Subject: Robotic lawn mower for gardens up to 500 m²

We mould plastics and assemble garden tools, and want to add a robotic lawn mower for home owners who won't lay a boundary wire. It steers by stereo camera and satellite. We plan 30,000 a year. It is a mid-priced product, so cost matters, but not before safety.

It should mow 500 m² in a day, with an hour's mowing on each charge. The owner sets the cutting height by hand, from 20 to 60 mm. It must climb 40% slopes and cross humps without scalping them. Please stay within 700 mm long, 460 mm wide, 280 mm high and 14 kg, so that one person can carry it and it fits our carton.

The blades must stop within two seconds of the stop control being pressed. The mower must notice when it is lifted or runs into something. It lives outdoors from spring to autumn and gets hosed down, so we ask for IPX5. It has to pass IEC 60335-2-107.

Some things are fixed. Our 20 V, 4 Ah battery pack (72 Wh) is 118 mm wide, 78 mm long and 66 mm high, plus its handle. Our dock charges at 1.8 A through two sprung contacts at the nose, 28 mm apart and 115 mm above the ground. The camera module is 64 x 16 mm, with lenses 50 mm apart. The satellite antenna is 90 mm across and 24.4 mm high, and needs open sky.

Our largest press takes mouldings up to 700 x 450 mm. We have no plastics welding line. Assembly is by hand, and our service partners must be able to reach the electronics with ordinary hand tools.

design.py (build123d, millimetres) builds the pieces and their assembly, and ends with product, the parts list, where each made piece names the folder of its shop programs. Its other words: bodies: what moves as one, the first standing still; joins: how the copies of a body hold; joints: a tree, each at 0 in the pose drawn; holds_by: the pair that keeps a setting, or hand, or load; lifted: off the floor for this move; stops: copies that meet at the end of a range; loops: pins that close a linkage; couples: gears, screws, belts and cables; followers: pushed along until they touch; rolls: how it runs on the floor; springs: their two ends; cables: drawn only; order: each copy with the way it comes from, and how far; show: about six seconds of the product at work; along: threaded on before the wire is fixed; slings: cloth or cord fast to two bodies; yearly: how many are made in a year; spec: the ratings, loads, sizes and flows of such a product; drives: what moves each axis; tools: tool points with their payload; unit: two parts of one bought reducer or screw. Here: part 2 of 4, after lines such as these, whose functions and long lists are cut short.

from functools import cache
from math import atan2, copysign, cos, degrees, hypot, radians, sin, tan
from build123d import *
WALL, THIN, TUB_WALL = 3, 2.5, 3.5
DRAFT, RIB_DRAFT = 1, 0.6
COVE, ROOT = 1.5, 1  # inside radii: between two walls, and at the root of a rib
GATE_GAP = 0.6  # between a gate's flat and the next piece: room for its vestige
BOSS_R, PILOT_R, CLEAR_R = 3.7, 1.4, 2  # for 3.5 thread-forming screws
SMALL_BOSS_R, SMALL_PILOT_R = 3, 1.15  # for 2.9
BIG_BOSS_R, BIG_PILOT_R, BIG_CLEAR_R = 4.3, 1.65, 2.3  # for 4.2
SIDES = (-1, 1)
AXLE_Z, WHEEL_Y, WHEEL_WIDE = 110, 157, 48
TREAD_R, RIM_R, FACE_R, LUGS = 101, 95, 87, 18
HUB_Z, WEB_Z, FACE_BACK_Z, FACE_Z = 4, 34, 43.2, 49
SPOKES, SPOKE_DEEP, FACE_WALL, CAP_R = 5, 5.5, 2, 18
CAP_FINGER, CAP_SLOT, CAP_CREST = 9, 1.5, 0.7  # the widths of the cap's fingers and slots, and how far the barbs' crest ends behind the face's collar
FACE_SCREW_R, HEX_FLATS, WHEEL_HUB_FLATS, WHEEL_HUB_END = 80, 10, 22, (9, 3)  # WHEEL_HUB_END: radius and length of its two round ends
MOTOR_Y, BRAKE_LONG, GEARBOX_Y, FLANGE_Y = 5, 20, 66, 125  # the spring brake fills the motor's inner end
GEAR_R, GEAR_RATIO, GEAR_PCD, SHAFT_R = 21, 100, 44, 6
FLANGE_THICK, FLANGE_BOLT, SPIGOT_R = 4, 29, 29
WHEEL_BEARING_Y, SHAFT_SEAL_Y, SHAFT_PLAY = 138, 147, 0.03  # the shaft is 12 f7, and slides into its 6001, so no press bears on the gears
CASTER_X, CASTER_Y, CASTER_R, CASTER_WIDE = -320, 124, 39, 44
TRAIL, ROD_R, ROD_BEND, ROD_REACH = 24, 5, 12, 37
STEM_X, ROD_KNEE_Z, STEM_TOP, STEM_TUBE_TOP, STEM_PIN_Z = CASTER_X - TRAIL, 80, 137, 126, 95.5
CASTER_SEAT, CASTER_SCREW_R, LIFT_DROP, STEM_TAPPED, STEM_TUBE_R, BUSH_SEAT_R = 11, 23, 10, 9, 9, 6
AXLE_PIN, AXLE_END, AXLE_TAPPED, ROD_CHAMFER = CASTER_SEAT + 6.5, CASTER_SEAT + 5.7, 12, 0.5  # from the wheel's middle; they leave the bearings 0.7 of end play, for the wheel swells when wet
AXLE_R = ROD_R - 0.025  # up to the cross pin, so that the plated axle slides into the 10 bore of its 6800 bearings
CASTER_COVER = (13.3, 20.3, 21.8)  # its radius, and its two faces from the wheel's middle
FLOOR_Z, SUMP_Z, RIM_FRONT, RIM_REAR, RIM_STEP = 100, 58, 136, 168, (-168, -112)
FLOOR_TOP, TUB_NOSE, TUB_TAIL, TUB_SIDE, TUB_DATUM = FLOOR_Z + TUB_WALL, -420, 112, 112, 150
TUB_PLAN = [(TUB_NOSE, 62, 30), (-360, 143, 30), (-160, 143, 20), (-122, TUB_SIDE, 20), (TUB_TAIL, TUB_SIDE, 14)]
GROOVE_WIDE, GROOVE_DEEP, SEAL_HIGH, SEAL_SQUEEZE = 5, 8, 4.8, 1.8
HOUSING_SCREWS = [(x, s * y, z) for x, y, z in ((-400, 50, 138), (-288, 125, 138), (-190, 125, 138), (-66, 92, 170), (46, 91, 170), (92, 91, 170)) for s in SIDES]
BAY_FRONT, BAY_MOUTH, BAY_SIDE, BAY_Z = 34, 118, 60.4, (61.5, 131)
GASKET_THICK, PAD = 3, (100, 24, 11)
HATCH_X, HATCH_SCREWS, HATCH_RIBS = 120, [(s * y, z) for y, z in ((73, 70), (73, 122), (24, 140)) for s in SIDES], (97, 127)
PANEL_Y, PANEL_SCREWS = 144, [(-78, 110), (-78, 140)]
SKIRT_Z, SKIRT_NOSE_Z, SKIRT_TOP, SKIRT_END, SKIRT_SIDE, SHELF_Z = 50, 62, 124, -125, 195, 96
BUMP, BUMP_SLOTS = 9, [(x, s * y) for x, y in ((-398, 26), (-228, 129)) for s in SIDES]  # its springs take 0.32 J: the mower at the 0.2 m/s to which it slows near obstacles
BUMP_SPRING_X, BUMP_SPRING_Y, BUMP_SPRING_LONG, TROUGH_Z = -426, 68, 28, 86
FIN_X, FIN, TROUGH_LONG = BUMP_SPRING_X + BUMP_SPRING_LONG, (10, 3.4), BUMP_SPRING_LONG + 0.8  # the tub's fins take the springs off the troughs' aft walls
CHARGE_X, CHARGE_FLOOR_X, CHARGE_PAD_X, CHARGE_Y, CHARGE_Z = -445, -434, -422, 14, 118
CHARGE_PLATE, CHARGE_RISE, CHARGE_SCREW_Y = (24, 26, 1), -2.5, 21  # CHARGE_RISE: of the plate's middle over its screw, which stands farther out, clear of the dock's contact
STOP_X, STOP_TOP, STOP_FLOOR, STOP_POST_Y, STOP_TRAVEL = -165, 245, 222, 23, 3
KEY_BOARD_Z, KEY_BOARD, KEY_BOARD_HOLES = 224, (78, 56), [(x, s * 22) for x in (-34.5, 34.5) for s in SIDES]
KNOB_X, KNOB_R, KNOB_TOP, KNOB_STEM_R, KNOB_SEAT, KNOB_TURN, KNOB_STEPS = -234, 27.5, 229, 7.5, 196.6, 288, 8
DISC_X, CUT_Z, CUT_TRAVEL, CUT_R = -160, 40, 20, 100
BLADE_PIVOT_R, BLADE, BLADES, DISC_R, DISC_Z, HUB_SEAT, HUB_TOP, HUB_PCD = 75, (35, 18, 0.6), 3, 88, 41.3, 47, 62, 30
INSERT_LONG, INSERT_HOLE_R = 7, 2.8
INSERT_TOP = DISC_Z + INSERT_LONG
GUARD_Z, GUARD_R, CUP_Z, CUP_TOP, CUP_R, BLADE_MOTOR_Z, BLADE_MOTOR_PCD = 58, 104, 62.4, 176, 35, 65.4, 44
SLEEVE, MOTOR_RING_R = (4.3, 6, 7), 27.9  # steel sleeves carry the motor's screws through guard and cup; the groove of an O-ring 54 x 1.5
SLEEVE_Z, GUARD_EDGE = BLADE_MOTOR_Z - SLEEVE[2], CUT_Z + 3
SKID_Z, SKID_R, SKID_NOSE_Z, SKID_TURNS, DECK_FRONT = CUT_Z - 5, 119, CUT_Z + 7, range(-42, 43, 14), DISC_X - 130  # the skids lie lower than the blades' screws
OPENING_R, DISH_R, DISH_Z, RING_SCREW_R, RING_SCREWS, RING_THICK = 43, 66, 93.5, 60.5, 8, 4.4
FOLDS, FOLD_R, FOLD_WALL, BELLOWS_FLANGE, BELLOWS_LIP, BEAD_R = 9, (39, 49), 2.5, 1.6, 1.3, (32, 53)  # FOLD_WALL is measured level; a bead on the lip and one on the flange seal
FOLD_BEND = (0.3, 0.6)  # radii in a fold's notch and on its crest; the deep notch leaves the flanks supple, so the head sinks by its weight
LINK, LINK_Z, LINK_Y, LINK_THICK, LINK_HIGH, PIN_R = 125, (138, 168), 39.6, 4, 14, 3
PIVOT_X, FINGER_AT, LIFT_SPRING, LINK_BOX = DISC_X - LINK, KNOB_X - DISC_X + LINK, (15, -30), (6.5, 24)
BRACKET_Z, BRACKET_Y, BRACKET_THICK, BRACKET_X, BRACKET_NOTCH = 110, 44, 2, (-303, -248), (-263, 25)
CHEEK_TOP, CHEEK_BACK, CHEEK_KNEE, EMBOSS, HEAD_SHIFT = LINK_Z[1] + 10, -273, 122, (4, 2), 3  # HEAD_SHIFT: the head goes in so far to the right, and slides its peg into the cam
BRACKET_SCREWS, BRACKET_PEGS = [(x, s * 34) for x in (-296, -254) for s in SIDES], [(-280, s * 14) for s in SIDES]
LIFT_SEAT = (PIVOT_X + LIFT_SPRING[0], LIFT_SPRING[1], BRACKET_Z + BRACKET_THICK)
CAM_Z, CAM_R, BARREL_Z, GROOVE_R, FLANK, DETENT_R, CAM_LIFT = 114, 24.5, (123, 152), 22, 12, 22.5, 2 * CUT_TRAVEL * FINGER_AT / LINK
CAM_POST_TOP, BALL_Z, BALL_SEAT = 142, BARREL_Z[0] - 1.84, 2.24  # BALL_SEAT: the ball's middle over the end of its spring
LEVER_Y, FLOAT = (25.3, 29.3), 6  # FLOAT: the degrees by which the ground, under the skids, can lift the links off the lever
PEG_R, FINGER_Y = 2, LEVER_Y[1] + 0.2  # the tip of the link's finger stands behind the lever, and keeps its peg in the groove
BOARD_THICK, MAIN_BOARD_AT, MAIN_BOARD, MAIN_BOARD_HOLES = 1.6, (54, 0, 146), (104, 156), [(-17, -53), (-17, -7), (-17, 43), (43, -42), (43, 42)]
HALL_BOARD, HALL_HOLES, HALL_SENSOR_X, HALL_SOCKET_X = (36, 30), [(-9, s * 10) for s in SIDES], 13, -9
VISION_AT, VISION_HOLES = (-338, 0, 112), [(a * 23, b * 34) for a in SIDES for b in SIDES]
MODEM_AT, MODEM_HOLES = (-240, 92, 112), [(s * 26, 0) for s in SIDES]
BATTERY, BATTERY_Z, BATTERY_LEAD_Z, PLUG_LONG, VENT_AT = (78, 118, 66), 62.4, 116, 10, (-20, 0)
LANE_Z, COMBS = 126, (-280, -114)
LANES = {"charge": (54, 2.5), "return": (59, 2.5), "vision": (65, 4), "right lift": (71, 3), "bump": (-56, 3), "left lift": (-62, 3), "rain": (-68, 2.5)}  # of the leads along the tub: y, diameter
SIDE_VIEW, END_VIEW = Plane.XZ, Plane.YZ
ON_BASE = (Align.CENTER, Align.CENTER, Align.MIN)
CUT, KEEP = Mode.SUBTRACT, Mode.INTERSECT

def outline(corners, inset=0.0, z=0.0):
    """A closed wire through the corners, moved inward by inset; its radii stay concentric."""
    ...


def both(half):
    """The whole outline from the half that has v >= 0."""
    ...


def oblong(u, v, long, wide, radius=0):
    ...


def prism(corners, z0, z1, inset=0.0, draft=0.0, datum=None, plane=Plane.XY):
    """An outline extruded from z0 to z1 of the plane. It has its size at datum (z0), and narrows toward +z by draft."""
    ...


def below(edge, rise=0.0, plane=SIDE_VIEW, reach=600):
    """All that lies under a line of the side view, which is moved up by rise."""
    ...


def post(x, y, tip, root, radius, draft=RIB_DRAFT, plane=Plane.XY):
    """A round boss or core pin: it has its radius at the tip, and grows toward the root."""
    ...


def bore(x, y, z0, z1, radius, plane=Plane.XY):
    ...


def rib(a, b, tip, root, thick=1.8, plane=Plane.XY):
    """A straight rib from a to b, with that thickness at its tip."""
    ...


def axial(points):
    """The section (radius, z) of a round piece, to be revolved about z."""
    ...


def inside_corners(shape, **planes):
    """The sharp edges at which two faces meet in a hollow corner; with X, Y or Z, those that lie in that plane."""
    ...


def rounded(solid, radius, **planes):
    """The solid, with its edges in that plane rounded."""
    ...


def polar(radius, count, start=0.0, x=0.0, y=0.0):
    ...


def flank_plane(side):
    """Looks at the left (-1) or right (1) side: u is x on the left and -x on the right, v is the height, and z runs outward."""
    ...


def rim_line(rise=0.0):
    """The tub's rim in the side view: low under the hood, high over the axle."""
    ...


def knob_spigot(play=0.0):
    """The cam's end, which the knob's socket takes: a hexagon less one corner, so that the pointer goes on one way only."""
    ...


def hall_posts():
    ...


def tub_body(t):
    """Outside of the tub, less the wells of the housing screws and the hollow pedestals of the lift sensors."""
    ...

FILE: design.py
def seal_band(inner, outer, low, high, draft=0.0):
    """A band that follows the rim, between two distances outside the tub's wall and two depths under its rim."""
    band = prism(both(TUB_PLAN), 115, 175, -outer, -draft, TUB_DATUM) - prism(both(TUB_PLAN), 110, 180, -inner, draft, TUB_DATUM)
    return (band & below(rim_line(), -high)) - below(rim_line(), -low)


def bay_room(x1):
    """The battery's room, from its front wall aft to x1."""
    low, high = BAY_Z
    return rounded(prism(oblong(0, (low + high) / 2, 2 * BAY_SIDE, high - low, 4), BAY_FRONT, x1, 0, -RIB_DRAFT, BAY_MOUTH, END_VIEW), COVE, X=BAY_FRONT)


def motor_port(side):
    """What the side slide cores: the drive unit's hole, the O-ring's seat, and the pilot holes."""
    plane = flank_plane(side)
    holes = [post(0, AXLE_Z, 100, FLANGE_Y + 1, SPIGOT_R + 0.1, plane=plane), bore(0, AXLE_Z, FLANGE_Y - 3.2, FLANGE_Y + 1, SPIGOT_R + 2, plane)]
    holes += [post(a * FLANGE_BOLT, AXLE_Z + b * FLANGE_BOLT, TUB_SIDE - 1.5, FLANGE_Y + 1, BIG_PILOT_R - 0.05, 0.5, plane) for a in SIDES for b in SIDES]
    return holes + [post(-side * x, z, TUB_SIDE, PANEL_Y, PILOT_R - 0.2, 0.5, plane) for x, z in PANEL_SCREWS]


def charge_holes():
    return [post(s * CHARGE_SCREW_Y, CHARGE_Z, TUB_NOSE + 6, CHARGE_PAD_X - 1, 2.1, plane=END_VIEW) for s in SIDES]


def ring_screws(x=0.0):
    return polar(RING_SCREW_R, RING_SCREWS, 180 / RING_SCREWS, x)


def battery_lead_hole():
    return bore(0, BATTERY_LEAD_Z, BAY_FRONT - 5, BAY_FRONT + 1, 6, END_VIEW)


@cache
def make_tub():
    root, under, roof = FLOOR_TOP - 1, FLOOR_Z + 1, BAY_Z[1] + WALL
    mx, my, mz = MAIN_BOARD_AT
    bay = prism(oblong((BAY_FRONT - WALL + 130) / 2, 0, 130 - BAY_FRONT + WALL, 2 * (BAY_SIDE + 2.6), 6), 50, roof, 0, RIB_DRAFT, roof)
    with BuildPart() as tub:
        add(tub_body(0))
        add(tub_body(TUB_WALL) - bay, mode=CUT)
        add(below(rim_line()), mode=KEEP)

        # floor ribs, and the deck wall round the guard
        add([rib((x, s * a), (x, s * b), FLOOR_TOP + 7, root, 2) for x, a, b in ((-312, 50, 141), (-206, 62, 141), (-172, 68, 141), (-114, 58, 110)) for s in SIDES])
        add([rib((x, -109.5), (x, 109.5), SUMP_Z + 14, SUMP_Z + 2, 2) for x in (-2, 18)])
        fillet(inside_corners(tub.part).filter_by_position(Axis.Z, SUMP_Z, RIM_FRONT - 10) + inside_corners(tub.part, Z=roof), COVE)
        deck = both([(DECK_FRONT, GUARD_R + 2.5, GUARD_R), (-20, GUARD_R + 2.5)])
        wall = prism(deck, 64, under, -2.4, -RIB_DRAFT) - prism(deck, 60, under + 1, 0, RIB_DRAFT, 64)
        add(wall & below([(-520, FLOOR_Z), (-47, FLOOR_Z, 3), (-42, 40)], 1))
        fillet(inside_corners(tub.part, Z=FLOOR_Z), COVE)

        # seats of the housing screws, and the groove of the main seal
        add([post(x, y, z, z - 10, 5 + TUB_WALL, DRAFT) - post(x, y, z - TUB_WALL, z - 11, 5, DRAFT) for x, y, z in HOUSING_SCREWS])
        add(seal_band(-2, GROOVE_WIDE + THIN, GROOVE_DEEP + WALL, 0, RIB_DRAFT))
        fillet(inside_corners(tub.part, Z=RIM_FRONT - GROOVE_DEEP - WALL), COVE)
        add(seal_band(0, GROOVE_WIDE, GROOVE_DEEP, -2, RIB_DRAFT), mode=CUT)
        with Locations(*HOUSING_SCREWS):
            Hole(BIG_CLEAR_R, TUB_WALL + 0.5)

        # battery bay, with the main board's bosses on its roof
        add(prism(oblong(0, sum(BAY_Z) / 2, 2 * BAY_SIDE + 6, BAY_Z[1] - BAY_Z[0] + 6, 7), TUB_TAIL - 3, BAY_MOUTH, 0, DRAFT, BAY_MOUTH, END_VIEW))
        add([post(y, z, HATCH_X, TUB_TAIL - 3, BOSS_R, plane=END_VIEW) for y, z in HATCH_SCREWS])
        add([bay_room(BAY_MOUTH + 1), battery_lead_hole()], mode=CUT)
        add([post(y, z, HATCH_X - 10.7, HATCH_X + 1, PILOT_R - 0.05, 0.5, END_VIEW) for y, z in HATCH_SCREWS], mode=CUT)
        small = [(mx + x, my + y, mz, roof - 1) for x, y in MAIN_BOARD_HOLES] + [(x, y, z, max(z - 11.5, root)) for x, y, z in hall_posts()]
        small += [(at[0] + x, at[1] + y, at[2], root) for at, holes in ((VISION_AT, VISION_HOLES), (MODEM_AT, MODEM_HOLES)) for x, y in holes]
        add([post(x, y, z, foot, SMALL_BOSS_R) for x, y, z, foot in small])
        add([post(x, y, z - 8.6, z + 1, SMALL_PILOT_R - 0.05, 0.5) for x, y, z, _ in small], mode=CUT)

        # seats of the drive units, the side covers and the charging block
        for side in SIDES:
            plane = flank_plane(side)
            add(post(0, AXLE_Z, FLANGE_Y, TUB_SIDE - 2.5, SPIGOT_R + 4.2, plane=plane))
            fillet(tub.edges(Select.NEW).filter_by(lambda edge: abs((edge @ 0.5).Y) > TUB_SIDE - 1.7), COVE)
            add([post(a * FLANGE_BOLT, AXLE_Z + b * FLANGE_BOLT, FLANGE_Y, TUB_SIDE - 2.5, BIG_BOSS_R, plane=plane) for a in SIDES for b in SIDES])
            add([post(-side * x, z, PANEL_Y - WALL, TUB_SIDE - 2.5, BOSS_R, plane=plane) for x, z in PANEL_SCREWS])
            add(motor_port(side), mode=CUT)
        add([post(s * CHARGE_SCREW_Y, CHARGE_Z, CHARGE_PAD_X, TUB_NOSE + 2, 4.5, 5, END_VIEW) for s in SIDES])
        add(charge_holes(), mode=CUT)

        # caster tubes, reamed 12 H7 in line for flanged bushes 10 x 12 x 7
        add([post(STEM_X, s * CASTER_Y, STEM_TUBE_TOP, root, STEM_TUBE_R) for s in SIDES])
        braces = [((STEM_X - 27, CASTER_Y), (STEM_X + 32, CASTER_Y)), ((STEM_X, CASTER_Y), (STEM_X, 141))]
        add([rib((a, s * b), (c, s * d), STEM_TUBE_TOP - 10, root, 2.4) for (a, b), (c, d) in braces for s in SIDES])
        add([bore(STEM_X, s * CASTER_Y, FLOOR_Z - 1, STEM_TUBE_TOP + 1, BUSH_SEAT_R) for s in SIDES], mode=CUT)

        # cutter opening
        add(post(DISC_X, 0, DISH_Z - 1, FLOOR_TOP, OPENING_R, DRAFT), mode=CUT)
        add([post(x, y, DISH_Z + 13, DISH_Z + 1, BOSS_R) for x, y in ring_screws(DISC_X)])
        add([post(x, y, DISH_Z + 10.5, DISH_Z - 1, PILOT_R - 0.05, 0.5) for x, y in ring_screws(DISC_X)], mode=CUT)

        # seats of the link bracket, the cam and its detent
        (front, _), (_, side), _, (back, _) = BRACKET_SCREWS
        add([post(x, y, tip, foot, BIG_BOSS_R) for x, y in BRACKET_SCREWS for tip, foot in ((BRACKET_Z, root), (FLOOR_Z - 4.2, under))])
        add([rib((BRACKET_X[0], s * side), (BRACKET_X[1], s * side), BRACKET_Z, root, 2.2) for s in SIDES] + [rib((front, -side - 8), (front, side + 8), BRACKET_Z, root, 2.2)])
        add([rib((back, s * (side - 8)), (back, s * (side + 8)), BRACKET_Z, root, 2.2) for s in SIDES])
        add([post(x, y, FLOOR_Z - 1.7, BRACKET_Z + 1, BIG_PILOT_R - 0.05, 0.5) for x, y in BRACKET_SCREWS], mode=CUT)
        add([rib((x, y - 6), (x, y + 6), BRACKET_Z, root, 4.2) + post(x, y, BRACKET_Z + 3, BRACKET_Z - 1, 1.9) for x, y in BRACKET_PEGS])
        add([post(KNOB_X, 0, CAM_Z, root, 10.2), post(KNOB_X, 0, CAM_POST_TOP - 2, CAM_Z - 1, 8, 0.8), post(KNOB_X, 0, CAM_POST_TOP, CAM_POST_TOP - 2, 7.3, 19)])
        add(post(KNOB_X, 0, FLOOR_TOP, CAM_POST_TOP + 1, 5.7), mode=CUT)
        add(post(KNOB_X - DETENT_R, 0, BARREL_Z[0] - 0.6, root, 5.3))
        add(post(KNOB_X - DETENT_R, 0, FLOOR_TOP, BARREL_Z[0], 2.95, 0.5), mode=CUT)
        add(cam_stops())

        # guides of the skirt, and the fins whose ramps slip behind its springs
        add([guide for x, y in BUMP_SLOTS for guide in (post(x, y, SHELF_Z - WALL - 0.3, under, 4.25), post(x, y, SHELF_Z + 0.3, under, 9) - post(x, y, under + 1, SHELF_Z, 7))])
        add([post(x, y, FLOOR_Z + 1.9, SHELF_Z - 5, PILOT_R - 0.05, 0.5) for x, y in BUMP_SLOTS], mode=CUT)
        long, wide = FIN
        fins = Compound([rib((FIN_X - 1, s * BUMP_SPRING_Y), (FIN_X + long, s * BUMP_SPRING_Y), TROUGH_Z - 5, under, wide - 0.4) for s in SIDES])
        add(fins - below([(FIN_X - 5, FLOOR_Z + 5), (FIN_X - 0.15, FLOOR_Z + 5), (FIN_X + 0.05, TROUGH_Z - 0.5), (FIN_X + 3, TROUGH_Z - 6)]))

        # combs for the leads, and the breather's hole
        add([lead_comb(x, s) for x in COMBS for s in SIDES])
        with Locations((*VENT_AT, SUMP_Z + TUB_WALL)):
            Hole(6, TUB_WALL + 0.5)
    return tub.part


def cam_stops():
    """Two ribs inside the cam's barrel, braced by a web; the cam's own rib meets one at each end of the knob's turn."""
    top, root = BARREL_Z[0] + 4, FLOOR_TOP - 1
    ribs = [Rot(0, 0, 90 + s * KNOB_TURN / 2) * rib((12, s * 3.1), (19, s * 3.1), top, root, 3) for s in SIDES]
    return [Pos(KNOB_X, 0) * r for r in (*ribs, rib((-8, -16.2), (8, -16.2), top - 1, root, 2.4))]


def lead_comb(x, side):
    """A rib across the leads of one side, with a slot for each."""
    slots = [prism(oblong(x, y, 8, d + 0.1), LANE_Z - d / 2, LANE_Z + 7, 0, -RIB_DRAFT) for y, d in LANES.values()]
    return rib((x, side * 50.5), (x, side * 75), LANE_Z + 5, FLOOR_TOP - 1, 2.4) - slots


def make_main_seal():
    """A sponge ring, soft enough that the upper housing's roof, from which the screws' bosses hang, keeps it squeezed."""
    with BuildPart() as seal:
        add(seal_band(0.5, GROOVE_WIDE - 0.5, GROOVE_DEEP, GROOVE_DEEP - SEAL_HIGH))
    return seal.part


def make_hatch_gasket():
    with BuildPart() as gasket:
        with BuildSketch():
            RectangleRounded(2 * BAY_SIDE + 8, BAY_Z[1] - BAY_Z[0] + 8, 8)
            RectangleRounded(2 * BAY_SIDE, BAY_Z[1] - BAY_Z[0], 4, mode=CUT)
        extrude(amount=GASKET_THICK)
    return gasket.part


def make_battery_pad():
    with BuildPart() as pad:
        with BuildSketch():
            RectangleRounded(*PAD[:2], 3)
        extrude(amount=PAD[2])
    return pad.part


# ======== drive wheels; z is the axle, and points outward


def wheel_rim():
    return [(RIM_R - 0.5, 1), (RIM_R, WEB_Z - 1.5), (RIM_R - 0.2, 43), (RIM_R - 2.9, 43), (RIM_R - 3.2, WEB_Z + COVE), (RIM_R - 3.2 - COVE, WEB_Z), (0, WEB_Z), (0, WEB_Z - WALL - 0.5), (RIM_R - 3.8, WEB_Z - WALL - 0.5), (RIM_R - 3.3, 1)]


def round_hexagon(flats, radius, z0, z1):
    return prism([(x, y, radius) for x, y in polar(flats / 2 / cos(radians(30)), 6)], z0, z1)


def hub_collar(z0, z1):
    return round_hexagon(WHEEL_HUB_FLATS, 1.5, z0, z1)


def hub_outside():
    """A hexagon for the torque, between two round ends that the wheel's plastic closes round."""
    radius, long = WHEEL_HUB_END
    return hub_collar(HUB_Z + long, WEB_Z - long) + bore(0, 0, HUB_Z, WEB_Z, radius)


def hub_socket(z0, z1):
    return round_hexagon(HEX_FLATS + 0.05, 0.5, z0, z1)


def make_wheel_hub():
    """The nut clamps it against the shaft's shoulder, steel on steel.."""
    with BuildPart() as hub:
        add(hub_outside())
        add(hub_socket(HUB_Z - 1, WEB_Z + 1), mode=CUT)
    return hub.part


@cache
def make_wheel_body():
    with BuildPart() as body:
        revolve(axial(wheel_rim()), Axis.Z)
        add(post(0, 0, HUB_Z, WEB_Z - 1, 14.8))
        add([rib(a, b, HUB_Z + 6, WEB_Z - 1, 2.2) for a, b in zip(polar(13.5, 2 * SPOKES, 18), polar(RIM_R - 2, 2 * SPOKES, 18))])
        revolve(axial([(49, HUB_Z + 6), (51.2, HUB_Z + 6), (51.45, WEB_Z - 1), (48.75, WEB_Z - 1)]), Axis.Z)
        fillet(inside_corners(body.part).filter_by_position(Axis.Z, HUB_Z + 7, WEB_Z), COVE)
        add([rib(a, b, 6, WEB_Z - 1.5, 3) for a, b in zip(polar(RIM_R - 1.5, LUGS, 5), polar(RIM_R + 1.2, LUGS, 5))])  # keys for the tread
        add(hub_outside(), mode=CUT)
        with Locations(*[(x, y, WEB_Z) for x, y in polar(FACE_SCREW_R, SPOKES, 36)]):
            Hole(CLEAR_R, WALL + 1)
    return body.part


def lug(middle, long, wide, lean=0.0):
    """One lug, standing along x; lean moves its tip along the axle."""
    ring = lambda x, z, a, b: Plane.YZ * outline(oblong(0, z, a, b, 0.8), z=x)
    return Solid.make_loft([ring(TREAD_R - 2, middle, wide, long), ring(AXLE_Z - 0.02, middle + lean, 4.2, long - 4)], ruled=True)


@cache
def tread_body():
    """The tread, with the room that the rim takes in it."""
    middle = WHEEL_WIDE / 2
    section = [(RIM_R - 3, 0), (TREAD_R - 0.5, 0), (TREAD_R, middle), (TREAD_R - 0.5, WHEEL_WIDE - 1.5, 0.8), (FACE_R + 3.5, FACE_Z - 0.3), (FACE_R + 0.15, FACE_Z - 0.3), (FACE_R - 0.05, WEB_Z), (RIM_R - 2, WEB_Z), (RIM_R - 2, 1), (RIM_R - 3, 1)]
    rows = [(lug(6, 10.5, 11.5, -1.5), 0), (lug(middle, 14, 12), 180 / LUGS), (lug(WHEEL_WIDE - 7.2, 10.5, 11.5, 1.5), 0)]
    return Solid.revolve(axial(section), 360, Axis.Z) + [one.rotate(Axis.Z, start + k * 360 / LUGS) for one, start in rows for k in range(LUGS)]


def make_tread():
    with BuildPart() as tread:
        add(tread_body())
        add(make_wheel_body(), mode=CUT)
    return tread.part


@cache
def face_body(t):
    """The black face, less five spoke pockets and the five three-cornered ones between them."""
    spoke = lambda end: both([(15, 4.5), (28, 13.3, 3), (end, 16.2 - end / 9.7, 3)])
    between = lambda end: [(34, 0, 3), (end - 9, -0.88 * (end - 43), 1), (end, 0, end - 22), (end - 9, 0.88 * (end - 43), 1)]
    body = post(0, 0, FACE_Z - t, FACE_BACK_Z - 2 * t, FACE_R - 0.3 - t, DRAFT) + post(0, 0, FACE_Z - 3, FACE_Z - SPOKE_DEEP - FACE_WALL - t, FACE_R - 8, DRAFT)
    for k in range(SPOKES):
        for corners, end, turn, deep in ((spoke, 74, 0, SPOKE_DEEP if k else 2), (between, 78.5, 180 / SPOKES, SPOKE_DEEP)):  # the first spoke carries the name plate
            rings = [outline(corners(end - 1.3 * deep), 0.4 * deep - 0.8 * t, FACE_Z - deep - t), outline(corners(end), -0.2 - 1.1 * t, FACE_Z + 0.5)]
            body -= Solid.make_loft(rings, ruled=True).rotate(Axis.Z, turn + k * 360 / SPOKES)
    return body

def make_wheel_face():
    with BuildPart() as face:
        add(face_body(0))
        add(face_body(FACE_WALL), mode=CUT)
        add(post(0, 0, FACE_Z - SPOKE_DEEP - FACE_WALL, FACE_Z - 2, CAP_R, DRAFT))
        add(post(0, 0, FACE_Z - 4, FACE_Z - 1.5, CAP_R + 2, DRAFT) & face_body(0))
        add([post(0, 0, FACE_Z - 2, FACE_Z + 1, CAP_R + 0.2, DRAFT), post(0, 0, 30, FACE_Z, CAP_R - 2.95)], mode=CUT)
        add([post(x, y, WEB_Z, FACE_Z - 1, BOSS_R - 0.3) for x, y in polar(FACE_SCREW_R, SPOKES, 36)])
        add([post(x, y, FACE_Z - FACE_WALL, WEB_Z - 1, PILOT_R - 0.1, 0.5) for x, y in polar(FACE_SCREW_R, SPOKES, 36)], mode=CUT)
        add(prism(oblong(0, FACE_R + 0.1 - GATE_GAP + 5, 40, 10), 40, FACE_Z + 1, 0, -DRAFT, FACE_BACK_Z), mode=CUT)  # the gate's flat
    return face.part


def make_hub_cap():
    """Two fingers snap behind the face's collar. Their barbs are ramped both ways, so the cap comes off for the wheel's nut."""
    seat, top, neck, back = FACE_Z - 2, FACE_Z + 2, CAP_R - 2.9, FACE_Z - SPOKE_DEEP - FACE_WALL
    crest, tip, pitch = back - CAP_CREST, back - 3, CAP_FINGER + CAP_SLOT
    barb = [(neck - 0.4, back + 0.45), (neck + 0.5, back - 0.45), (neck + 0.5, crest), (neck - 0.4, tip)]
    slot = both([(tip - 1, CAP_SLOT / 2 + 0.2), (seat, CAP_SLOT / 2, 0.5)])
    with BuildPart() as cap:
        revolve(axial([(0, top), (CAP_R - 1.5, top), (CAP_R, top - 2), (CAP_R, seat), (neck, seat), (neck, crest), (neck - 0.4, tip), (neck - 1.6, tip), (neck - 1.8, top - 2), (0, top - 2)]), Axis.Z)
        add(Solid.revolve(axial(barb), 360, Axis.Z) & prism(oblong(0, 0, pitch, 2 * CAP_R), tip - 1, seat))
        add([prism([(s * pitch / 2 + x, z, *bend) for z, x, *bend in slot], -CAP_R, CAP_R, plane=SIDE_VIEW) for s in SIDES], mode=CUT)
    return cap.part


# ======== drive units


FLANGE_END = SHAFT_SEAL_Y + 7.5
FLANGE_SEATS = [(15.3, FLANGE_END), (15, FLANGE_END - 0.5), (15, SHAFT_SEAL_Y), (14.3, SHAFT_SEAL_Y), (13.98, SHAFT_SEAL_Y - 0.6), (13.98, WHEEL_BEARING_Y)]  # a 12 x 30 x 7 seal, and a 6001


def make_motor_flange():
    top = FLANGE_Y + FLANGE_THICK
    with BuildPart() as flange:
        add(prism(oblong(0, 0, 2 * FLANGE_BOLT + 14, 2 * FLANGE_BOLT + 14, 7), FLANGE_Y, top, 0, DRAFT))
        add(post(0, 0, FLANGE_Y - 7, FLANGE_Y + 1, SPIGOT_R - 0.1) - post(0, 0, FLANGE_Y, FLANGE_Y - 8, 26.1))
        add(post(0, 0, FLANGE_END, top - 1, 17.4))
        add([rib(a, b, top + 14, top - 1, 2.2) & post(0, 0, top + 16, top - 2, 17, 45) for a, b in zip(polar(16, 4), polar(34, 4))])
        add([post(0, 0, FLANGE_Y + 2.5, FLANGE_Y - 1, 12.5), post(0, 0, FLANGE_Y + 2.5, WHEEL_BEARING_Y + 0.1, 12.7, 1.5)], mode=CUT)  # the gearbox's 25 pilot
        revolve(axial([(0, FLANGE_END), *FLANGE_SEATS, (0, WHEEL_BEARING_Y)]), Axis.Z, mode=CUT)
        with Locations(*[(x, y, top) for x, y in polar(GEAR_PCD / 2, 4, 45) + polar(hypot(FLANGE_BOLT, FLANGE_BOLT), 4, 45)]):
            Hole(BIG_CLEAR_R, FLANGE_THICK + 0.2)
    return flange.part


def make_drive_stator():
    with BuildPart() as stator:
        revolve(axial([(0, MOTOR_Y), (GEAR_R - 1, MOTOR_Y), (GEAR_R, MOTOR_Y + 1), (GEAR_R, GEARBOX_Y), (2.6, GEARBOX_Y), (2.6, GEARBOX_Y - 5), (12, GEARBOX_Y - 5), (12, MOTOR_Y + BRAKE_LONG + 5), (2.6, MOTOR_Y + BRAKE_LONG + 5), (2.6, MOTOR_Y + 3), (0, MOTOR_Y + 3)]), Axis.Z)
    return stator.part


def make_drive_rotor():
    with BuildPart() as rotor:
        revolve(axial([(0, MOTOR_Y + 3.1), (2.55, MOTOR_Y + 3.1), (2.55, MOTOR_Y + BRAKE_LONG + 5.1), (11.5, MOTOR_Y + BRAKE_LONG + 5.1), (11.5, GEARBOX_Y - 5.1), (2.55, GEARBOX_Y - 5.1), (2.55, GEARBOX_Y + 1), (4.5, GEARBOX_Y + 1), (4.5, GEARBOX_Y + 10), (0, GEARBOX_Y + 10)]), Axis.Z)
    return rotor.part


def make_gearbox_case():
    with BuildPart() as case:
        revolve(axial([(17.5, GEARBOX_Y), (GEAR_R, GEARBOX_Y), (GEAR_R, FLANGE_Y - 8), (26, FLANGE_Y - 8), (26, FLANGE_Y), (12.45, FLANGE_Y), (12.45, FLANGE_Y + 2), (SHAFT_R + 0.05, FLANGE_Y + 2), (SHAFT_R + 0.05, FLANGE_Y - 13), (17.5, FLANGE_Y - 13)]), Axis.Z)
        with Locations(*[(x, y, FLANGE_Y) for x, y in polar(GEAR_PCD / 2, 4, 45)]):
            Hole(2, 7.5)
    return case.part


def make_gearbox_output():
    """The planet carriers, drawn as one, and the wheel's shaft: 12 f7, 10 hexagon, M8."""
    radius, shoulder, end = SHAFT_R - SHAFT_PLAY / 2, WHEEL_Y + HUB_Z, WHEEL_Y + WEB_Z
    with BuildPart() as output:
        revolve(axial([(5, GEARBOX_Y + 0.1), (17, GEARBOX_Y + 0.1), (17, FLANGE_Y - 13.1), (radius, FLANGE_Y - 13.1), (radius, shoulder), (4, shoulder), (4, end + 11), (3.2, end + 11.8), (0, end + 11.8), (0, GEARBOX_Y + 10.5), (5, GEARBOX_Y + 10.5)]), Axis.Z)
        add(round_hexagon(HEX_FLATS, 0.6, shoulder, end - 1))  # it ends inside the wheel's hub
    return output.part


# ======== casters


def caster_body(t):
    """Half of the barrel, from its middle plane outward."""
    side = CASTER_WIDE / 2
    return Solid.revolve(axial([(0, -t), (CASTER_R - t, -t), (CASTER_R - t - 0.02, 1.5), (CASTER_R - 1.5 - t, side - 2 - t, 14 - t), (14, side - t), (0, side - t)]), 360, Axis.Z)


def caster_half():
    """The shell, with the seat of a 6800 bearing at the bottom of its recess."""
    side = CASTER_WIDE / 2
    hub = [(7.9, 0), (10.6, 0), (12.2, CASTER_SEAT), (12.4, CASTER_SEAT + 3), (16, CASTER_SEAT + 3), (16.2, side - 1), (7.9, side - 1)]
    room = [(0, -1), (8.2, -1), (8, CASTER_SEAT), (9.46, CASTER_SEAT), (9.46, CASTER_SEAT + 5), (9.8, CASTER_SEAT + 5.5), (13.5, CASTER_SEAT + 5.5), (14, side + 1), (0, side + 1)]
    return caster_body(0) - caster_body(WALL) + Solid.revolve(axial(hub), 360, Axis.Z) - Solid.revolve(axial(room), 360, Axis.Z)


def make_caster_outer_half():
    with BuildPart() as half:
        add(caster_half())
        add([post(x, y, 0, CASTER_WIDE / 2 - 2.5, SMALL_BOSS_R) for x, y in polar(CASTER_SCREW_R, 3)])
        add([post(x, y, CASTER_WIDE / 2 - 4, -1, SMALL_PILOT_R - 0.1, 0.5) for x, y in polar(CASTER_SCREW_R, 3)], mode=CUT)
        add([prism(oblong(18.5, 0, 3, 5), 15, 25, 0, -DRAFT).rotate(Axis.Z, 45 + 90 * k) for k in range(4)], mode=CUT)  # drain slots
        revolve(axial([(CASTER_R - WALL, 0), (CASTER_R - WALL + 0.05, -1.5), (CASTER_R - 1.7, -1.5), (CASTER_R - 1.55, 0)]), Axis.Z)  # the tongue that centres the other half
    return half.part


def make_caster_inner_half():
    with BuildPart() as half:
        add(caster_half())
        revolve(axial([(CASTER_R - WALL - 1, -1), (CASTER_R - 1.4, -1), (CASTER_R - 1.67, 1.7), (CASTER_R - WALL - 1, 1.7)]), Axis.Z, mode=CUT)  # for the other half's tongue
        add(Compound([post(x, y, 0, CASTER_WIDE / 2, 5.3) for x, y in polar(CASTER_SCREW_R, 3)]) & (caster_body(WALL / 2) & prism(oblong(0, 0, 99, 99), 0, 30)))
        add([post(x, y, WALL, CASTER_WIDE / 2 + 1, 3.1) for x, y in polar(CASTER_SCREW_R, 3)], mode=CUT)
        with Locations(*[(x, y, WALL) for x, y in polar(CASTER_SCREW_R, 3)]):
            Hole(1.7, WALL + 1)
    return half.part


def make_caster_cover():
    """It sits tight on the rod, and keeps grass from the outer bearing."""
    radius, back, face = CASTER_COVER
    with BuildPart() as cover:
        revolve(axial([(ROD_R - 0.04, back - 1), (7, back - 1), (7.1, back), (radius, back), (radius - 0.1, face), (ROD_R + 0.2, face), (ROD_R - 0.04, face - ROD_CHAMFER)]), Axis.Z)  # a lead-in takes it over the end of the bearings' seat
    return cover.part


def rod_corners(side):
    """The rod's centre line, about the foot of its stem: axle, leg, arm, stem."""
    out = side * ROD_REACH
    return [(TRAIL, -side * AXLE_END, CASTER_R), (TRAIL, out, CASTER_R), (0, out, ROD_KNEE_Z), (0, 0, ROD_KNEE_Z), (0, 0, STEM_TOP)]


def caster_rod(side):
    corners = rod_corners(side)
    with BuildPart() as rod:
        with BuildLine() as path:
            FilletPolyline(*corners, radius=ROD_BEND)
        with BuildSketch(Plane(corners[0], z_dir=(0, side, 0))):
            Circle(ROD_R)
        sweep(path=path.line)
        chamfer([edge for end in rod.faces().filter_by(GeomType.PLANE) for edge in end.edges()], ROD_CHAMFER)
        add([bore(0, 0, STEM_TOP - STEM_TAPPED, STEM_TOP, 1.5), bore(0, 0, STEM_TOP - STEM_TAPPED - 3, STEM_TOP, 1.25)], mode=CUT)  # M3
        axle_end, seat = Plane(corners[0], z_dir=(0, side, 0)), AXLE_END + AXLE_PIN
        add(bore(0, 0, 0, seat, ROD_R + 1, axle_end) - bore(0, 0, 0, seat, AXLE_R, axle_end), mode=CUT)  # the bearings' seat
        add([bore(0, 0, 0, AXLE_TAPPED, 3, axle_end), bore(0, 0, 0, AXLE_TAPPED + 3, 2.5, axle_end)], mode=CUT)  # M6
        add(bore(0, STEM_PIN_Z, -10, 10, 1.5, SIDE_VIEW), mode=CUT)  # along the axle, where a kerb bends the stem least
        add(bore(side * AXLE_PIN, CASTER_R, TRAIL - 10, TRAIL + 10, 1.5, END_VIEW), mode=CUT)
    return rod.part


def make_left_caster_rod():
    return caster_rod(-1)


def make_right_caster_rod():
    return caster_rod(1)


# ======== cutter and its height setting.


def cup_body(t):
    return post(0, 0, CUP_Z + t, CUP_TOP + t, CUP_R - t)


def cup_pin_holes(side):
    return [bore(0, z, CUP_R - 6, LINK_Y + 2, PIN_R + 0.1, flank_plane(side)) for z in LINK_Z]


def cup_notch():
    """The motor's lead leaves by it."""
    return prism(oblong(CUP_R, 0, 16, 14), 132, CUP_TOP + 2, 0, -2)


def make_motor_cup():
    with BuildPart() as cup:
        add(cup_body(0))
        add([post(0, z, LINK_Y - 0.3, CUP_R - 1, 6.2, 3, flank_plane(s)) for z in LINK_Z for s in SIDES])
        add(cup_body(WALL), mode=CUT)
        add(cup_pin_holes(-1) + cup_pin_holes(1) + [cup_notch()], mode=CUT)
        add(post(0, 0, GUARD_Z + WALL, CUP_Z + 1, 27))  # the guard's seat; the bellows' lip lies round it
        add(post(0, 0, CUP_Z, GUARD_Z, 17), mode=CUT)
        with Locations((0, 0, BLADE_MOTOR_Z)):
            Hole(12.6, 8)  # the motor's 25 pilot
            with PolarLocations(BLADE_MOTOR_PCD / 2, 4, 45):
                Hole(SLEEVE[1] / 2 + 0.1, 8)
        revolve(axial(oblong(MOTOR_RING_R, BLADE_MOTOR_Z, 2.2, 2.3)), Axis.Z, mode=CUT)  # for the O-ring under the motor's face
        revolve(axial(oblong(BEAD_R[0], CUP_Z, 3, 1.6)), Axis.Z, mode=CUT)  # for the bead of the bellows' lip
    return cup.part


def guard_body(t):
    top = GUARD_Z + WALL - t
    return Solid.revolve(axial([(0, top), (86 - t / 3, top, 8 - t), (GUARD_R - 0.3 - t, top - 9 + t / 2, 6 - t), (GUARD_R - t, GUARD_EDGE - t), (0, GUARD_EDGE - t)]), 360, Axis.Z)


def skid_ramp(rise=0.0):
    """The two ends (radius, z) of the ramp on which a bump lifts the head."""
    return (GUARD_R + 1.5, SKID_Z + rise), (SKID_R, SKID_NOSE_Z + rise)


def skid():
    """One tooth of the comb ahead of the blades, standing along x."""
    heel, toe = skid_ramp()
    side = [(GUARD_R - 1.5, GUARD_EDGE), (GUARD_R - 1.3, SKID_Z, 1), (*heel, 3), (*toe, 1), (SKID_R - 0.3, SKID_NOSE_Z + 2.5, 1), (GUARD_R - 7, SKID_NOSE_Z + 7), (GUARD_R - 1.5, SKID_NOSE_Z)]
    plan = oblong(GUARD_R, 0, 40, WALL)
    return prism(side, -WALL, WALL, plane=SIDE_VIEW) & (prism(plan, GUARD_EDGE, GUARD_Z, 0, DRAFT) + prism(plan, SKID_Z - 1, GUARD_EDGE, 0, -DRAFT, GUARD_EDGE))


def make_blade_guard():
    with BuildPart() as guard:
        add(guard_body(0))
        add([skid().rotate(Axis.Z, 180 + turn) for turn in SKID_TURNS])
        add(guard_body(WALL), mode=CUT)
        add([bore(x, y, GUARD_Z - 1, SLEEVE_Z, 4.7) for x, y in polar(BLADE_MOTOR_PCD / 2, 4, 45)], mode=CUT)  # the washers' seats
        revolve(axial([(27.2, GUARD_Z - 6), (29, GUARD_Z - 6), (29.1, GUARD_Z + 1), (27.1, GUARD_Z + 1)]), Axis.Z)  # labyrinth
        with BuildSketch(Plane.XY.offset(GUARD_Z + WALL)):
            Circle(11)
            with PolarLocations(BLADE_MOTOR_PCD / 2, 4, 45):
                Circle(SLEEVE[1] / 2 + 0.1)
            with PolarLocations(68, 18):
                SlotOverall(22, 6)
        extrude(amount=-WALL, mode=CUT)
    return guard.part


def bellows_line():
    """The outside of the folds, from the cup up to the tub's floor."""
    foot, head = GUARD_Z + WALL + BELLOWS_LIP, DISH_Z - BELLOWS_FLANGE - 1.5
    return [(FOLD_R[k % 2], foot + k * (head - foot) / FOLDS) for k in range(FOLDS + 1)]


def make_bellows():
    foot, under = GUARD_Z + WALL, DISH_Z - BELLOWS_FLANGE
    folds, inside = ([(r - inner * FOLD_WALL, z, FOLD_BEND[(k + inner) % 2] * (0 < k < FOLDS)) for k, (r, z) in enumerate(bellows_line())] for inner in (0, 1))
    bead = lambda r, z, wide, high: axial([(r - wide / 2, z), (r + wide / 2, z), (r + wide / 2 - 0.2, z + high, 0.45), (r - wide / 2 + 0.2, z + high, 0.45)])
    with BuildPart() as bellows:
        revolve(axial([(27.5, foot), (folds[0][0], foot), *folds, (folds[-1][0], under), (55.5, under), (55.5, DISH_Z), (inside[-1][0], DISH_Z), *inside[::-1], (27.5, foot + BELLOWS_LIP)]), Axis.Z)
        revolve([bead(BEAD_R[0], foot + BELLOWS_LIP, 2, 1.4), bead(BEAD_R[1], DISH_Z, 1.8, 0.5)], Axis.Z)  # each is squeezed by 0.5
    return bellows.part


def make_bellows_ring():
    foot = DISH_Z - RING_THICK
    with BuildPart() as ring:
        revolve(axial([(49.5, foot), (RING_SCREW_R + 5, foot), (RING_SCREW_R + 5.1, DISH_Z), (56.3, DISH_Z), (56.2, DISH_Z - BELLOWS_FLANGE), (49.6, DISH_Z - BELLOWS_FLANGE)]), Axis.Z)
        with Locations(*[(x, y, DISH_Z) for x, y in ring_screws()]):
            Hole(CLEAR_R, 6)
    return ring.part


def link_holes(side):
    return [bore(-side * x, 0, LINK_Y - 1, LINK_Y + LINK_THICK + 1, PIN_R + 0.1, flank_plane(side)) for x in (0, LINK)]


def link_core(side):
    """The hollow of the torsion box, from one side to the web in its middle."""
    front, back = LINK_BOX
    return prism(oblong(-side * (front + back) / 2, 0, back - front - 2 * THIN, LINK_HIGH - 2 * THIN, 1.5), THIN / 2, LINK_Y + 13, 0, -RIB_DRAFT, LINK_Y, flank_plane(side))


def make_link():
    """A fork about its front pin. A closed box keeps its two arms level; a finger rests on the lift lever, and a spigot holds the spring."""
    half, outer, (front, back) = LINK_HIGH / 2, LINK_Y + LINK_THICK, LINK_BOX
    plan = both([(front, LINK_Y, 1), (-half - 1, LINK_Y), (-half - 1, outer), (LINK + half + 1, outer), (LINK + half + 1, LINK_Y), (back, LINK_Y, 1)])
    finger = [(FINGER_AT - 2.2, 0), (FINGER_AT - 2.05, -half, 2), (FINGER_AT + 2.05, -half, 2), (FINGER_AT + 2.2, 0), (FINGER_AT + 2.05, half - 0.5, 1), (FINGER_AT - 2.05, half - 0.5, 1)]
    tip = oblong(FINGER_AT, FINGER_Y + 10, 20, 20)
    with BuildPart() as link:
        add([prism(plan, 0, half + 1, 0, DRAFT), prism(plan, -half - 1, 0, 0, -DRAFT, 0)])
        add(prism(oblong(LINK / 2, 0, LINK + LINK_HIGH, LINK_HIGH, half - 0.1), -50, 50, plane=SIDE_VIEW), mode=KEEP)
        add(prism(finger, -LINK_Y - 1, -15, plane=SIDE_VIEW) & (prism(tip, 0, half, 0, 2) + prism(tip, -half - 1, 0, 0, -2, 0)))
        add(post(*LIFT_SPRING, -half - 3, 1 - half, 3.7, 5) - post(*LIFT_SPRING, -half, -half - 4, 1.9, 3))
        add([cut for s in SIDES for cut in (*link_holes(s), link_core(s))], mode=CUT)
    return link.part


def cheek_outline():
    front, back = BRACKET_X
    return [(front, BRACKET_Z - 1), (back, BRACKET_Z - 1), (back, CHEEK_KNEE, 5), (CHEEK_BACK, CHEEK_TOP, 5), (front, CHEEK_TOP, 5)]


def make_link_bracket():
    (front, back), (notch_x, notch_y), (flat, high) = BRACKET_X, BRACKET_NOTCH, EMBOSS
    outer, floor = BRACKET_Y + BRACKET_THICK, BRACKET_Z + BRACKET_THICK
    with BuildPart() as bracket:
        add(prism([(-outer, CHEEK_TOP + 1), (-outer, BRACKET_Z, 4), (outer, BRACKET_Z, 4), (outer, CHEEK_TOP + 1)], front, back, plane=END_VIEW))
        add(prism([(-BRACKET_Y, CHEEK_TOP + 2), (-BRACKET_Y, floor, 2), (BRACKET_Y, floor, 2), (BRACKET_Y, CHEEK_TOP + 2)], front - 1, back + 1, plane=END_VIEW), mode=CUT)
        add(prism(cheek_outline(), -60, 60, plane=SIDE_VIEW), mode=KEEP)
        add(prism(oblong(notch_x + 20, 0, 40, 2 * notch_y, 3), BRACKET_Z - 1, floor + 1), mode=CUT)  # round the cam and its detent
        add(post(*LIFT_SEAT[:2], floor + high, floor, flat / 2, 45))  # it centres the lift spring
        add(post(*LIFT_SEAT[:2], BRACKET_Z + high, BRACKET_Z, flat / 2, 45), mode=CUT)
        add([bore(PIVOT_X, z, -60, 60, PIN_R + 0.1, SIDE_VIEW) for z in LINK_Z], mode=CUT)
        with BuildSketch(Plane.XY.offset(floor)):
            with Locations(*BRACKET_SCREWS):
                Circle(BIG_CLEAR_R)
            with Locations(*[(x, y - HEAD_SHIFT / 2) for x, y in BRACKET_PEGS]):
                SlotCenterToCenter(HEAD_SHIFT, 4.2, 90)
        extrude(amount=-BRACKET_THICK, mode=CUT)
    return bracket.part


PIVOT_GRIP, CUP_GRIP, CLIP_R, CLIP_GROOVE = 2 * (BRACKET_Y + BRACKET_THICK) + 0.2, 2 * (LINK_Y + LINK_THICK) + 0.4, 2.5, 0.75


def pin_profile(grip, seat):
    """Its head lies under z = 0. The seat under the head is pressed into the bracket."""
    neck = [(PIN_R + 0.14, 0), (PIN_R + 0.14, seat - 0.3), (PIN_R, seat)] if seat else [(PIN_R, 0)]
    return [(0, -2), (4.5, -2), (4.5, 0), *neck, (PIN_R, grip + 2.5), (PIN_R - 0.5, grip + 3), (0, grip + 3)]


def link_pin(grip, seat=0):
    with BuildPart() as pin:
        revolve(axial(pin_profile(grip, seat)), Axis.Z)
        revolve(axial(oblong(CLIP_R + 1, grip + CLIP_GROOVE / 2, 2, CLIP_GROOVE)), Axis.Z, mode=CUT)  # for a DIN 6799 clip of size 5
    return pin.part


def make_pivot_pin():
    return link_pin(PIVOT_GRIP, BRACKET_THICK)


def make_cup_pin():
    return link_pin(CUP_GRIP)


def make_lift_lever():
    """About the link's front pin; y runs downward, and z to the right. Its peg runs in the cam's groove, and its two jaws hold the link's finger with play."""
    inner, outer = LEVER_Y
    middle, end, rest = (inner + outer) / 2, LINK_Y - 0.2, LINK_HIGH / 2 + 0.03
    lifted = (FINGER_AT + 1) * sin(radians(FLOAT)) + LINK_HIGH / 2 - 0.45
    plan = [(-5.4, -5.4, 5.3), (5.4, -5.4, 5.3), (5.4, 7.7, 0.5), (FINGER_AT - 14, 7.7, 3), (FINGER_AT - 7, -lifted - 4.5, 2), (FINGER_AT + 7, -lifted - 4.5, 2), (FINGER_AT + 7, 12, 4), (FINGER_AT - 8, 18, 10), (-5.4, 18, 10)]
    with BuildPart() as lever:
        add([prism(plan, middle, outer, 0, DRAFT), prism(plan, inner, middle, 0, -DRAFT, middle)])
        add(post(0, 0, end, middle, 5.1))
        add([prism(oblong(FINGER_AT, v, 12, 3.6, 0.5), outer - 1, end, 0, RIB_DRAFT, outer) for v in (rest + 1.8, -lifted - 1.8)])
        add(post(FINGER_AT, 0, GROOVE_R + 0.3, inner + 0.5, PEG_R, FLANK))
        add([bore(0, 0, inner - 1, middle + 5, PIN_R + 0.1), post(0, 0, middle + 5, end + 1, PIN_R + 0.1)], mode=CUT)
    return lever.part


def make_height_cam():
    """A barrel with one helical groove. Turning the knob anticlockwise raises the groove at the lever's peg, which lies at 90 degrees."""
    (rim, top), reach, floor = BARREL_Z, 180, PEG_R + 0.15
    mouth = floor + (CAM_R + 1 - GROOVE_R) * tan(radians(FLANK))

    def rung(turn):
        z = LINK_Z[0] - CAM_LIFT * turn / KNOB_TURN
        return axial([(GROOVE_R, z - floor), (CAM_R + 1, z - mouth), (CAM_R + 1, z + mouth), (GROOVE_R, z + floor)]).outer_wire().rotate(Axis.Z, 90 + turn)

    barrel = [(11.3, top - WALL), (CAM_R - 4, top - WALL), (CAM_R - 3.6, rim), (CAM_R, rim), (CAM_R, top), (11, top)]
    with BuildPart() as cam:
        revolve(axial([(8.5, CAM_Z), (10.8, CAM_Z), *barrel, (10.2, KNOB_SEAT), (0, KNOB_SEAT), (0, KNOB_SEAT - WALL), (7.4, KNOB_SEAT - WALL)]), Axis.Z)
        fillet(inside_corners(cam.part), COVE)
        add(rib((0, 10), (0, CAM_R - 3.2), rim, top - 1, 3))  # meets the tub's stops
        for start in range(-reach, reach, reach // 2):
            add(Solid.make_loft([rung(start + turn) for turn in range(0, reach // 2 + 1, 10)]), mode=CUT)
        add(knob_spigot())
        add(post(0, 0, KNOB_SEAT, KNOB_SEAT + 12, PILOT_R - 0.05, 0.5), mode=CUT)
        notch = prism([(-2.6, rim - 1), (2.6, rim - 1), (2, rim + 2), (-2, rim + 2)], -CAM_R - 1, -CAM_R + 5, plane=END_VIEW)
        add([notch.rotate(Axis.Z, KNOB_TURN * (step / KNOB_STEPS - 0.5)) for step in range(KNOB_STEPS + 1)], mode=CUT)  # for the detent ball
    return cam.part


def make_blade_stator():
    foot = BLADE_MOTOR_Z
    with BuildPart() as stator:
        revolve(axial([(5.55, foot - 2), (12.5, foot - 2), (12.5, foot), (30, foot), (30, foot + 58), (28, foot + 60), (0, foot + 60), (0, foot + 57), (4.05, foot + 57), (4.05, foot + 50), (16, foot + 50), (16, foot + 10), (5.55, foot + 10)]), Axis.Z)
        add([bore(x, y, foot, foot + 9, 2) for x, y in polar(BLADE_MOTOR_PCD / 2, 4, 45)], mode=CUT)
    return stator.part


def make_blade_rotor():
    foot, end = BLADE_MOTOR_Z, HUB_SEAT - 2.5
    with BuildPart() as rotor:
        revolve(axial([(2, end), (3.6, end), (3.98, end + 0.5), (3.98, HUB_TOP), (5.5, HUB_TOP), (5.5, foot + 10.1), (15.5, foot + 10.1), (15.5, foot + 49.9), (4, foot + 49.9), (4, foot + 56.9), (0, foot + 56.9), (0, end + 11), (2, end + 11)]), Axis.Z)
        add(prism(oblong(3.8, 0, 2, 2), HUB_SEAT + 1, HUB_TOP - 2), mode=CUT)  # DIN 6885 keyway
    return rotor.part


HUB_BORE_R, HUB_SPIGOT_R, HUB_BOSS_R, HUB_R, HUB_BACK, HUB_KEYWAY = 4, 8, 9, 19.5, HUB_SEAT + 6.5, (2, 5)
HUB_SCREWS = polar(HUB_PCD / 2, 3, 60)


def make_disc_hub():
    foot, (wide, reach) = HUB_SEAT - WALL, HUB_KEYWAY
    outside = [(HUB_SPIGOT_R - 0.5, foot), (HUB_SPIGOT_R, foot + 0.5), (HUB_SPIGOT_R, HUB_SEAT), (HUB_R, HUB_SEAT), (HUB_R, HUB_BACK), (HUB_BOSS_R, HUB_BACK), (HUB_BOSS_R, HUB_TOP - 0.5), (HUB_BOSS_R - 0.5, HUB_TOP)]
    with BuildPart() as hub:
        revolve(axial([(HUB_BORE_R, foot), *outside, (HUB_BORE_R + 0.4, HUB_TOP), (HUB_BORE_R, HUB_TOP - 0.4)]), Axis.Z)
        add(prism(oblong(reach / 2, 0, reach, wide), foot - 1, HUB_TOP + 1), mode=CUT)  # DIN 6885 keyway
        with Locations(*[(x, y, HUB_BACK) for x, y in HUB_SCREWS]):
            Hole(2, 7)  # M4
    return hub.part


def disc_section():
    low, high = DISC_Z, HUB_SEAT
    return [(HUB_SPIGOT_R + 0.1, high - WALL), (34, high - WALL), (42, low), (DISC_R, low), (DISC_R - 0.2, low + 8), (DISC_R - 2.4, low + 8), (DISC_R - 2.6, low + WALL), (42.5, low + WALL), (34.5, high), (33, high), (32.9, high + 8), (31.1, high + 8), (31, high), (HUB_SPIGOT_R + 0.1, high)]


def make_cutting_disc():
    with BuildPart() as disc:
        revolve(axial(disc_section()), Axis.Z)
        add([post(x, y, INSERT_TOP, DISC_Z + 1, 6.3) for x, y in polar(BLADE_PIVOT_R, BLADES)])
        add([rib(a, b, INSERT_TOP - 0.5, DISC_Z + 2.9) for a, b in zip(polar(42.6, 2 * BLADES), polar(DISC_R - 1.5, 2 * BLADES))])
        with Locations(*[(x, y, INSERT_TOP) for x, y in polar(BLADE_PIVOT_R, BLADES)]):
            Hole(INSERT_HOLE_R, INSERT_LONG + 1)  # flanged M4 inserts go in from above, and end flush, so that each screw's shoulder bears on brass
        with Locations(*[(x, y, HUB_SEAT) for x, y in HUB_SCREWS]):
            Hole(2.2, WALL + 1)
    return disc.part


BLADE_TIP, BLADE_BEVEL, BLADE_HOLE_R = CUT_R - BLADE_PIVOT_R - 0.4, 20, 3.55  # the blade's corners run on the cutting circle
SCREW_HEAD, SCREW_LONG, SCREW_KEY = [(0, -4.4), (4.6, -4.4), (5.2, -3.8), (5.2, -1.4), (BLADE_HOLE_R - 0.15, -1.4), (BLADE_HOLE_R - 0.15, 0)], 6.6, (3, 2.2)  # SCREW_KEY: across flats, and depth


def make_blade():
    """About its pivot; both long edges are bevelled."""
    long, wide, thick = BLADE
    run = thick / tan(radians(BLADE_BEVEL))
    with BuildPart() as blade:
        with BuildSketch():
            with Locations((BLADE_TIP - long / 2, 0)):
                RectangleRounded(long, wide, 0.5)
            Circle(BLADE_HOLE_R, mode=CUT)
        extrude(amount=thick)
        add(prism([(-wide / 2, 0), (wide / 2, 0), (wide / 2 - 2 * run, 2 * thick), (2 * run - wide / 2, 2 * thick)], -long, long, plane=END_VIEW), mode=KEEP)
    return blade.part


def make_blade_screw():
    """An M4 shoulder screw; z = 0 is the shoulder's face on the disc."""
    with BuildPart() as screw:
        revolve(axial([*SCREW_HEAD, (2, 0), (2, SCREW_LONG - 0.4), (1.6, SCREW_LONG), (0, SCREW_LONG)]), Axis.Z)
        add(hexagon(SCREW_KEY[0], SCREW_HEAD[0][1] - 1, SCREW_HEAD[0][1] + SCREW_KEY[1]), mode=CUT)
    return screw.part


def coil(outer, wire, long):
    with BuildPart() as spring:
        Cylinder(outer / 2, long, align=ON_BASE)
        Cylinder(outer / 2 - wire, long, align=ON_BASE, mode=CUT)
    return spring.part


# outer diameter, wire, fitted length, free length, active coils
SPRINGS = {
    "lift": (11, 1.2, LINK_Z[0] - LINK_HIGH / 2 - LIFT_SEAT[2], 26, 7),
    "bump": (9, 1, BUMP_SPRING_LONG, 32, 8),
    "stop": (11, 0.7, STOP_TOP - THIN - STOP_FLOOR, 28, 5),
    "detent": (5.6, 0.8, BALL_Z - BALL_SEAT - FLOOR_TOP, 17.4, 9),  # free, it still keeps the ball in its tube
}


def make_lift_spring():
    return coil(*SPRINGS["lift"][:3])


def make_bump_spring():
    return coil(*SPRINGS["bump"][:3])


def make_stop_spring():
    return coil(*SPRINGS["stop"][:3])


def make_detent_spring():
    return coil(*SPRINGS["detent"][:3])


# ======== circuit boards, bare.


def bare_board(size, holes):
    with BuildPart() as board:
        with BuildSketch():
            RectangleRounded(*size, 2)
            with Locations(*holes):
                Circle(1.6, mode=CUT)
        extrude(amount=BOARD_THICK)
    return board.part


def make_main_board():
    return bare_board(MAIN_BOARD, MAIN_BOARD_HOLES)


def make_console_board():
    return bare_board(KEY_BOARD, KEY_BOARD_HOLES)


def make_hall_board():
    return bare_board(HALL_BOARD, HALL_HOLES)


# ======== bought parts, to their catalogue sizes


def revolved(points, *cuts):
    with BuildPart() as part:
        revolve(axial(points), Axis.Z)
        for cut in cuts:
            add(cut, mode=CUT)
    return part.part


def hexagon(flats, z0, z1):
    return prism(polar(flats / 2 / cos(radians(30)), 6), z0, z1)


@cache
def tapping_screw(d, long):
    """Pan head with a cross recess."""
    head, high = 0.95 * d, 0.83 * d
    cross = [prism(oblong(0, 0, a, b), high / 2, high + 1) for a, b in ((d, d / 5), (d / 5, d))]
    return revolved([(0, -long), (0.1 * d, -long), (d / 2, 0.8 * d - long), (d / 2, 0), (head, 0), (head, 0.58 * high), (0.63 * d, high), (0, high)], *cross)


def metric_screw(d, long, head, high, crown, key):
    return revolved([(0, -long), (0.39 * d, -long), (d / 2, 0.12 * d - long), (d / 2, 0), (head / 2, 0), (head / 2, crown[1]), (crown[0] / 2, high), (0, high)], hexagon(key, high * 0.4, high + 1))


def button_screw(long):
    return metric_screw(4, long, 7.6, 2.2, (3.6, 0.6), 2.5)


def washer(inner, outer, thick):
    return revolved([(inner / 2, 0), (outer / 2, 0), (outer / 2, thick), (inner / 2, thick)])


def nut(d, flats, high, collar=0.0):
    with BuildPart() as part:
        add(hexagon(flats, 0, high))
        if collar:
            revolve(axial([(0, high), (0.47 * flats, high), (0.4 * flats, high + collar), (0, high + collar)]), Axis.Z)
        add(bore(0, 0, -1, 20, d / 2), mode=CUT)
    return part.part


def o_ring(inner, cord):
    with BuildPart() as ring:
        Torus((inner + cord) / 2, cord / 2)
    return ring.part


def bearing(inner, shoulder, outer, wide):
    """Its inner and its outer ring."""
    return washer(inner, shoulder, wide), revolved([(shoulder / 2 + 0.05, 0.3), (outer / 2 - 2, 0.3), (outer / 2 - 2, 0), (outer / 2, 0), (outer / 2, wide), (outer / 2 - 2, wide), (outer / 2 - 2, wide - 0.3), (shoulder / 2 + 0.05, wide - 0.3)])


def rod(d, long):
    return revolved([(0, 0), (d / 2 - 0.2, 0), (d / 2, 0.2), (d / 2, long - 0.2), (d / 2 - 0.2, long), (0, long)])


def make_insert():
    """Its knurls, 6.3 across, melt into the hole; they are not drawn."""
    return revolved([(2, -INSERT_LONG), (INSERT_HOLE_R + 0.02, -INSERT_LONG), (INSERT_HOLE_R + 0.02, 0), (4, 0), (4, 0.8), (2, 0.8)])

def make_e_clip():
    return revolved([(2.5, 0), (5.5, 0), (5.5, 0.7), (2.5, 0.7)], prism([(0, -2), (6, -2.6), (6, 2.6), (0, 2)], -1, 2))


def make_stem_bush():
    """As sold; in its 12 H7 seat the bore closes to 10.09, which leaves the plated stem 0.07 of play."""
    return revolved([(5.06, -1), (9, -1), (9, 0), (BUSH_SEAT_R + 0.02, 0), (BUSH_SEAT_R + 0.02, 6), (5.06, 6)])


def make_stem_cap():
    """Stretched over the caster's tube, whose top lies at z = 0. It keeps what comes up the stem out of the tub."""
    inner = STEM_TUBE_R - 0.25
    return revolved([(inner, -8), (inner + 1.5, -8), (inner + 1.5, 19, 2), (0, 19), (0, 17.5), (inner, 17.5, 0.5)])


def make_lift_magnet():
    return revolved([(1.75, 0), (8, 0), (8, 5), (3.35, 5), (1.75, 3.4)])


def make_magnet_screw():
    return revolved([(0, -12), (1.2, -12), (1.5, -11.7), (1.5, -1.85), (3.35, 0), (0, 0)], hexagon(2, -1.3, 1))


def make_shaft_seal():
    return revolved([(SHAFT_R - 0.1, 1), (7.5, 1), (7.5, 5), (13.5, 5), (13.5, 0), (15, 0), (15, 7), (SHAFT_R + 0.6, 7), (SHAFT_R - 0.1, 2)])


def grommet(*leads):
    """For a 12 hole in a 3 wall, whose top lies at z = 0. Each bore (x, diameter) is drawn as its lead stretches it."""
    return revolved([(0, -4.5), (7.2, -4.5), (7.5, -3), (6, -3), (6, 0), (8.5, 0), (8, 1.5), (0, 1.5)], *[bore(x, 0, -5, 2, d / 2) for x, d in leads])


def make_battery_plug():
    """It snaps into the bay's front wall, whose face lies at z = 0; the pack slides onto its nose."""
    return revolved([(2.6, -9), (5.5, -9), (6.5, -3.3), (5.95, -3.3), (5.95, 0), (8.5, 0), (8.5, 1.5), (5, 1.5), (5, PLUG_LONG - 2), (4, PLUG_LONG), (2.6, PLUG_LONG)])
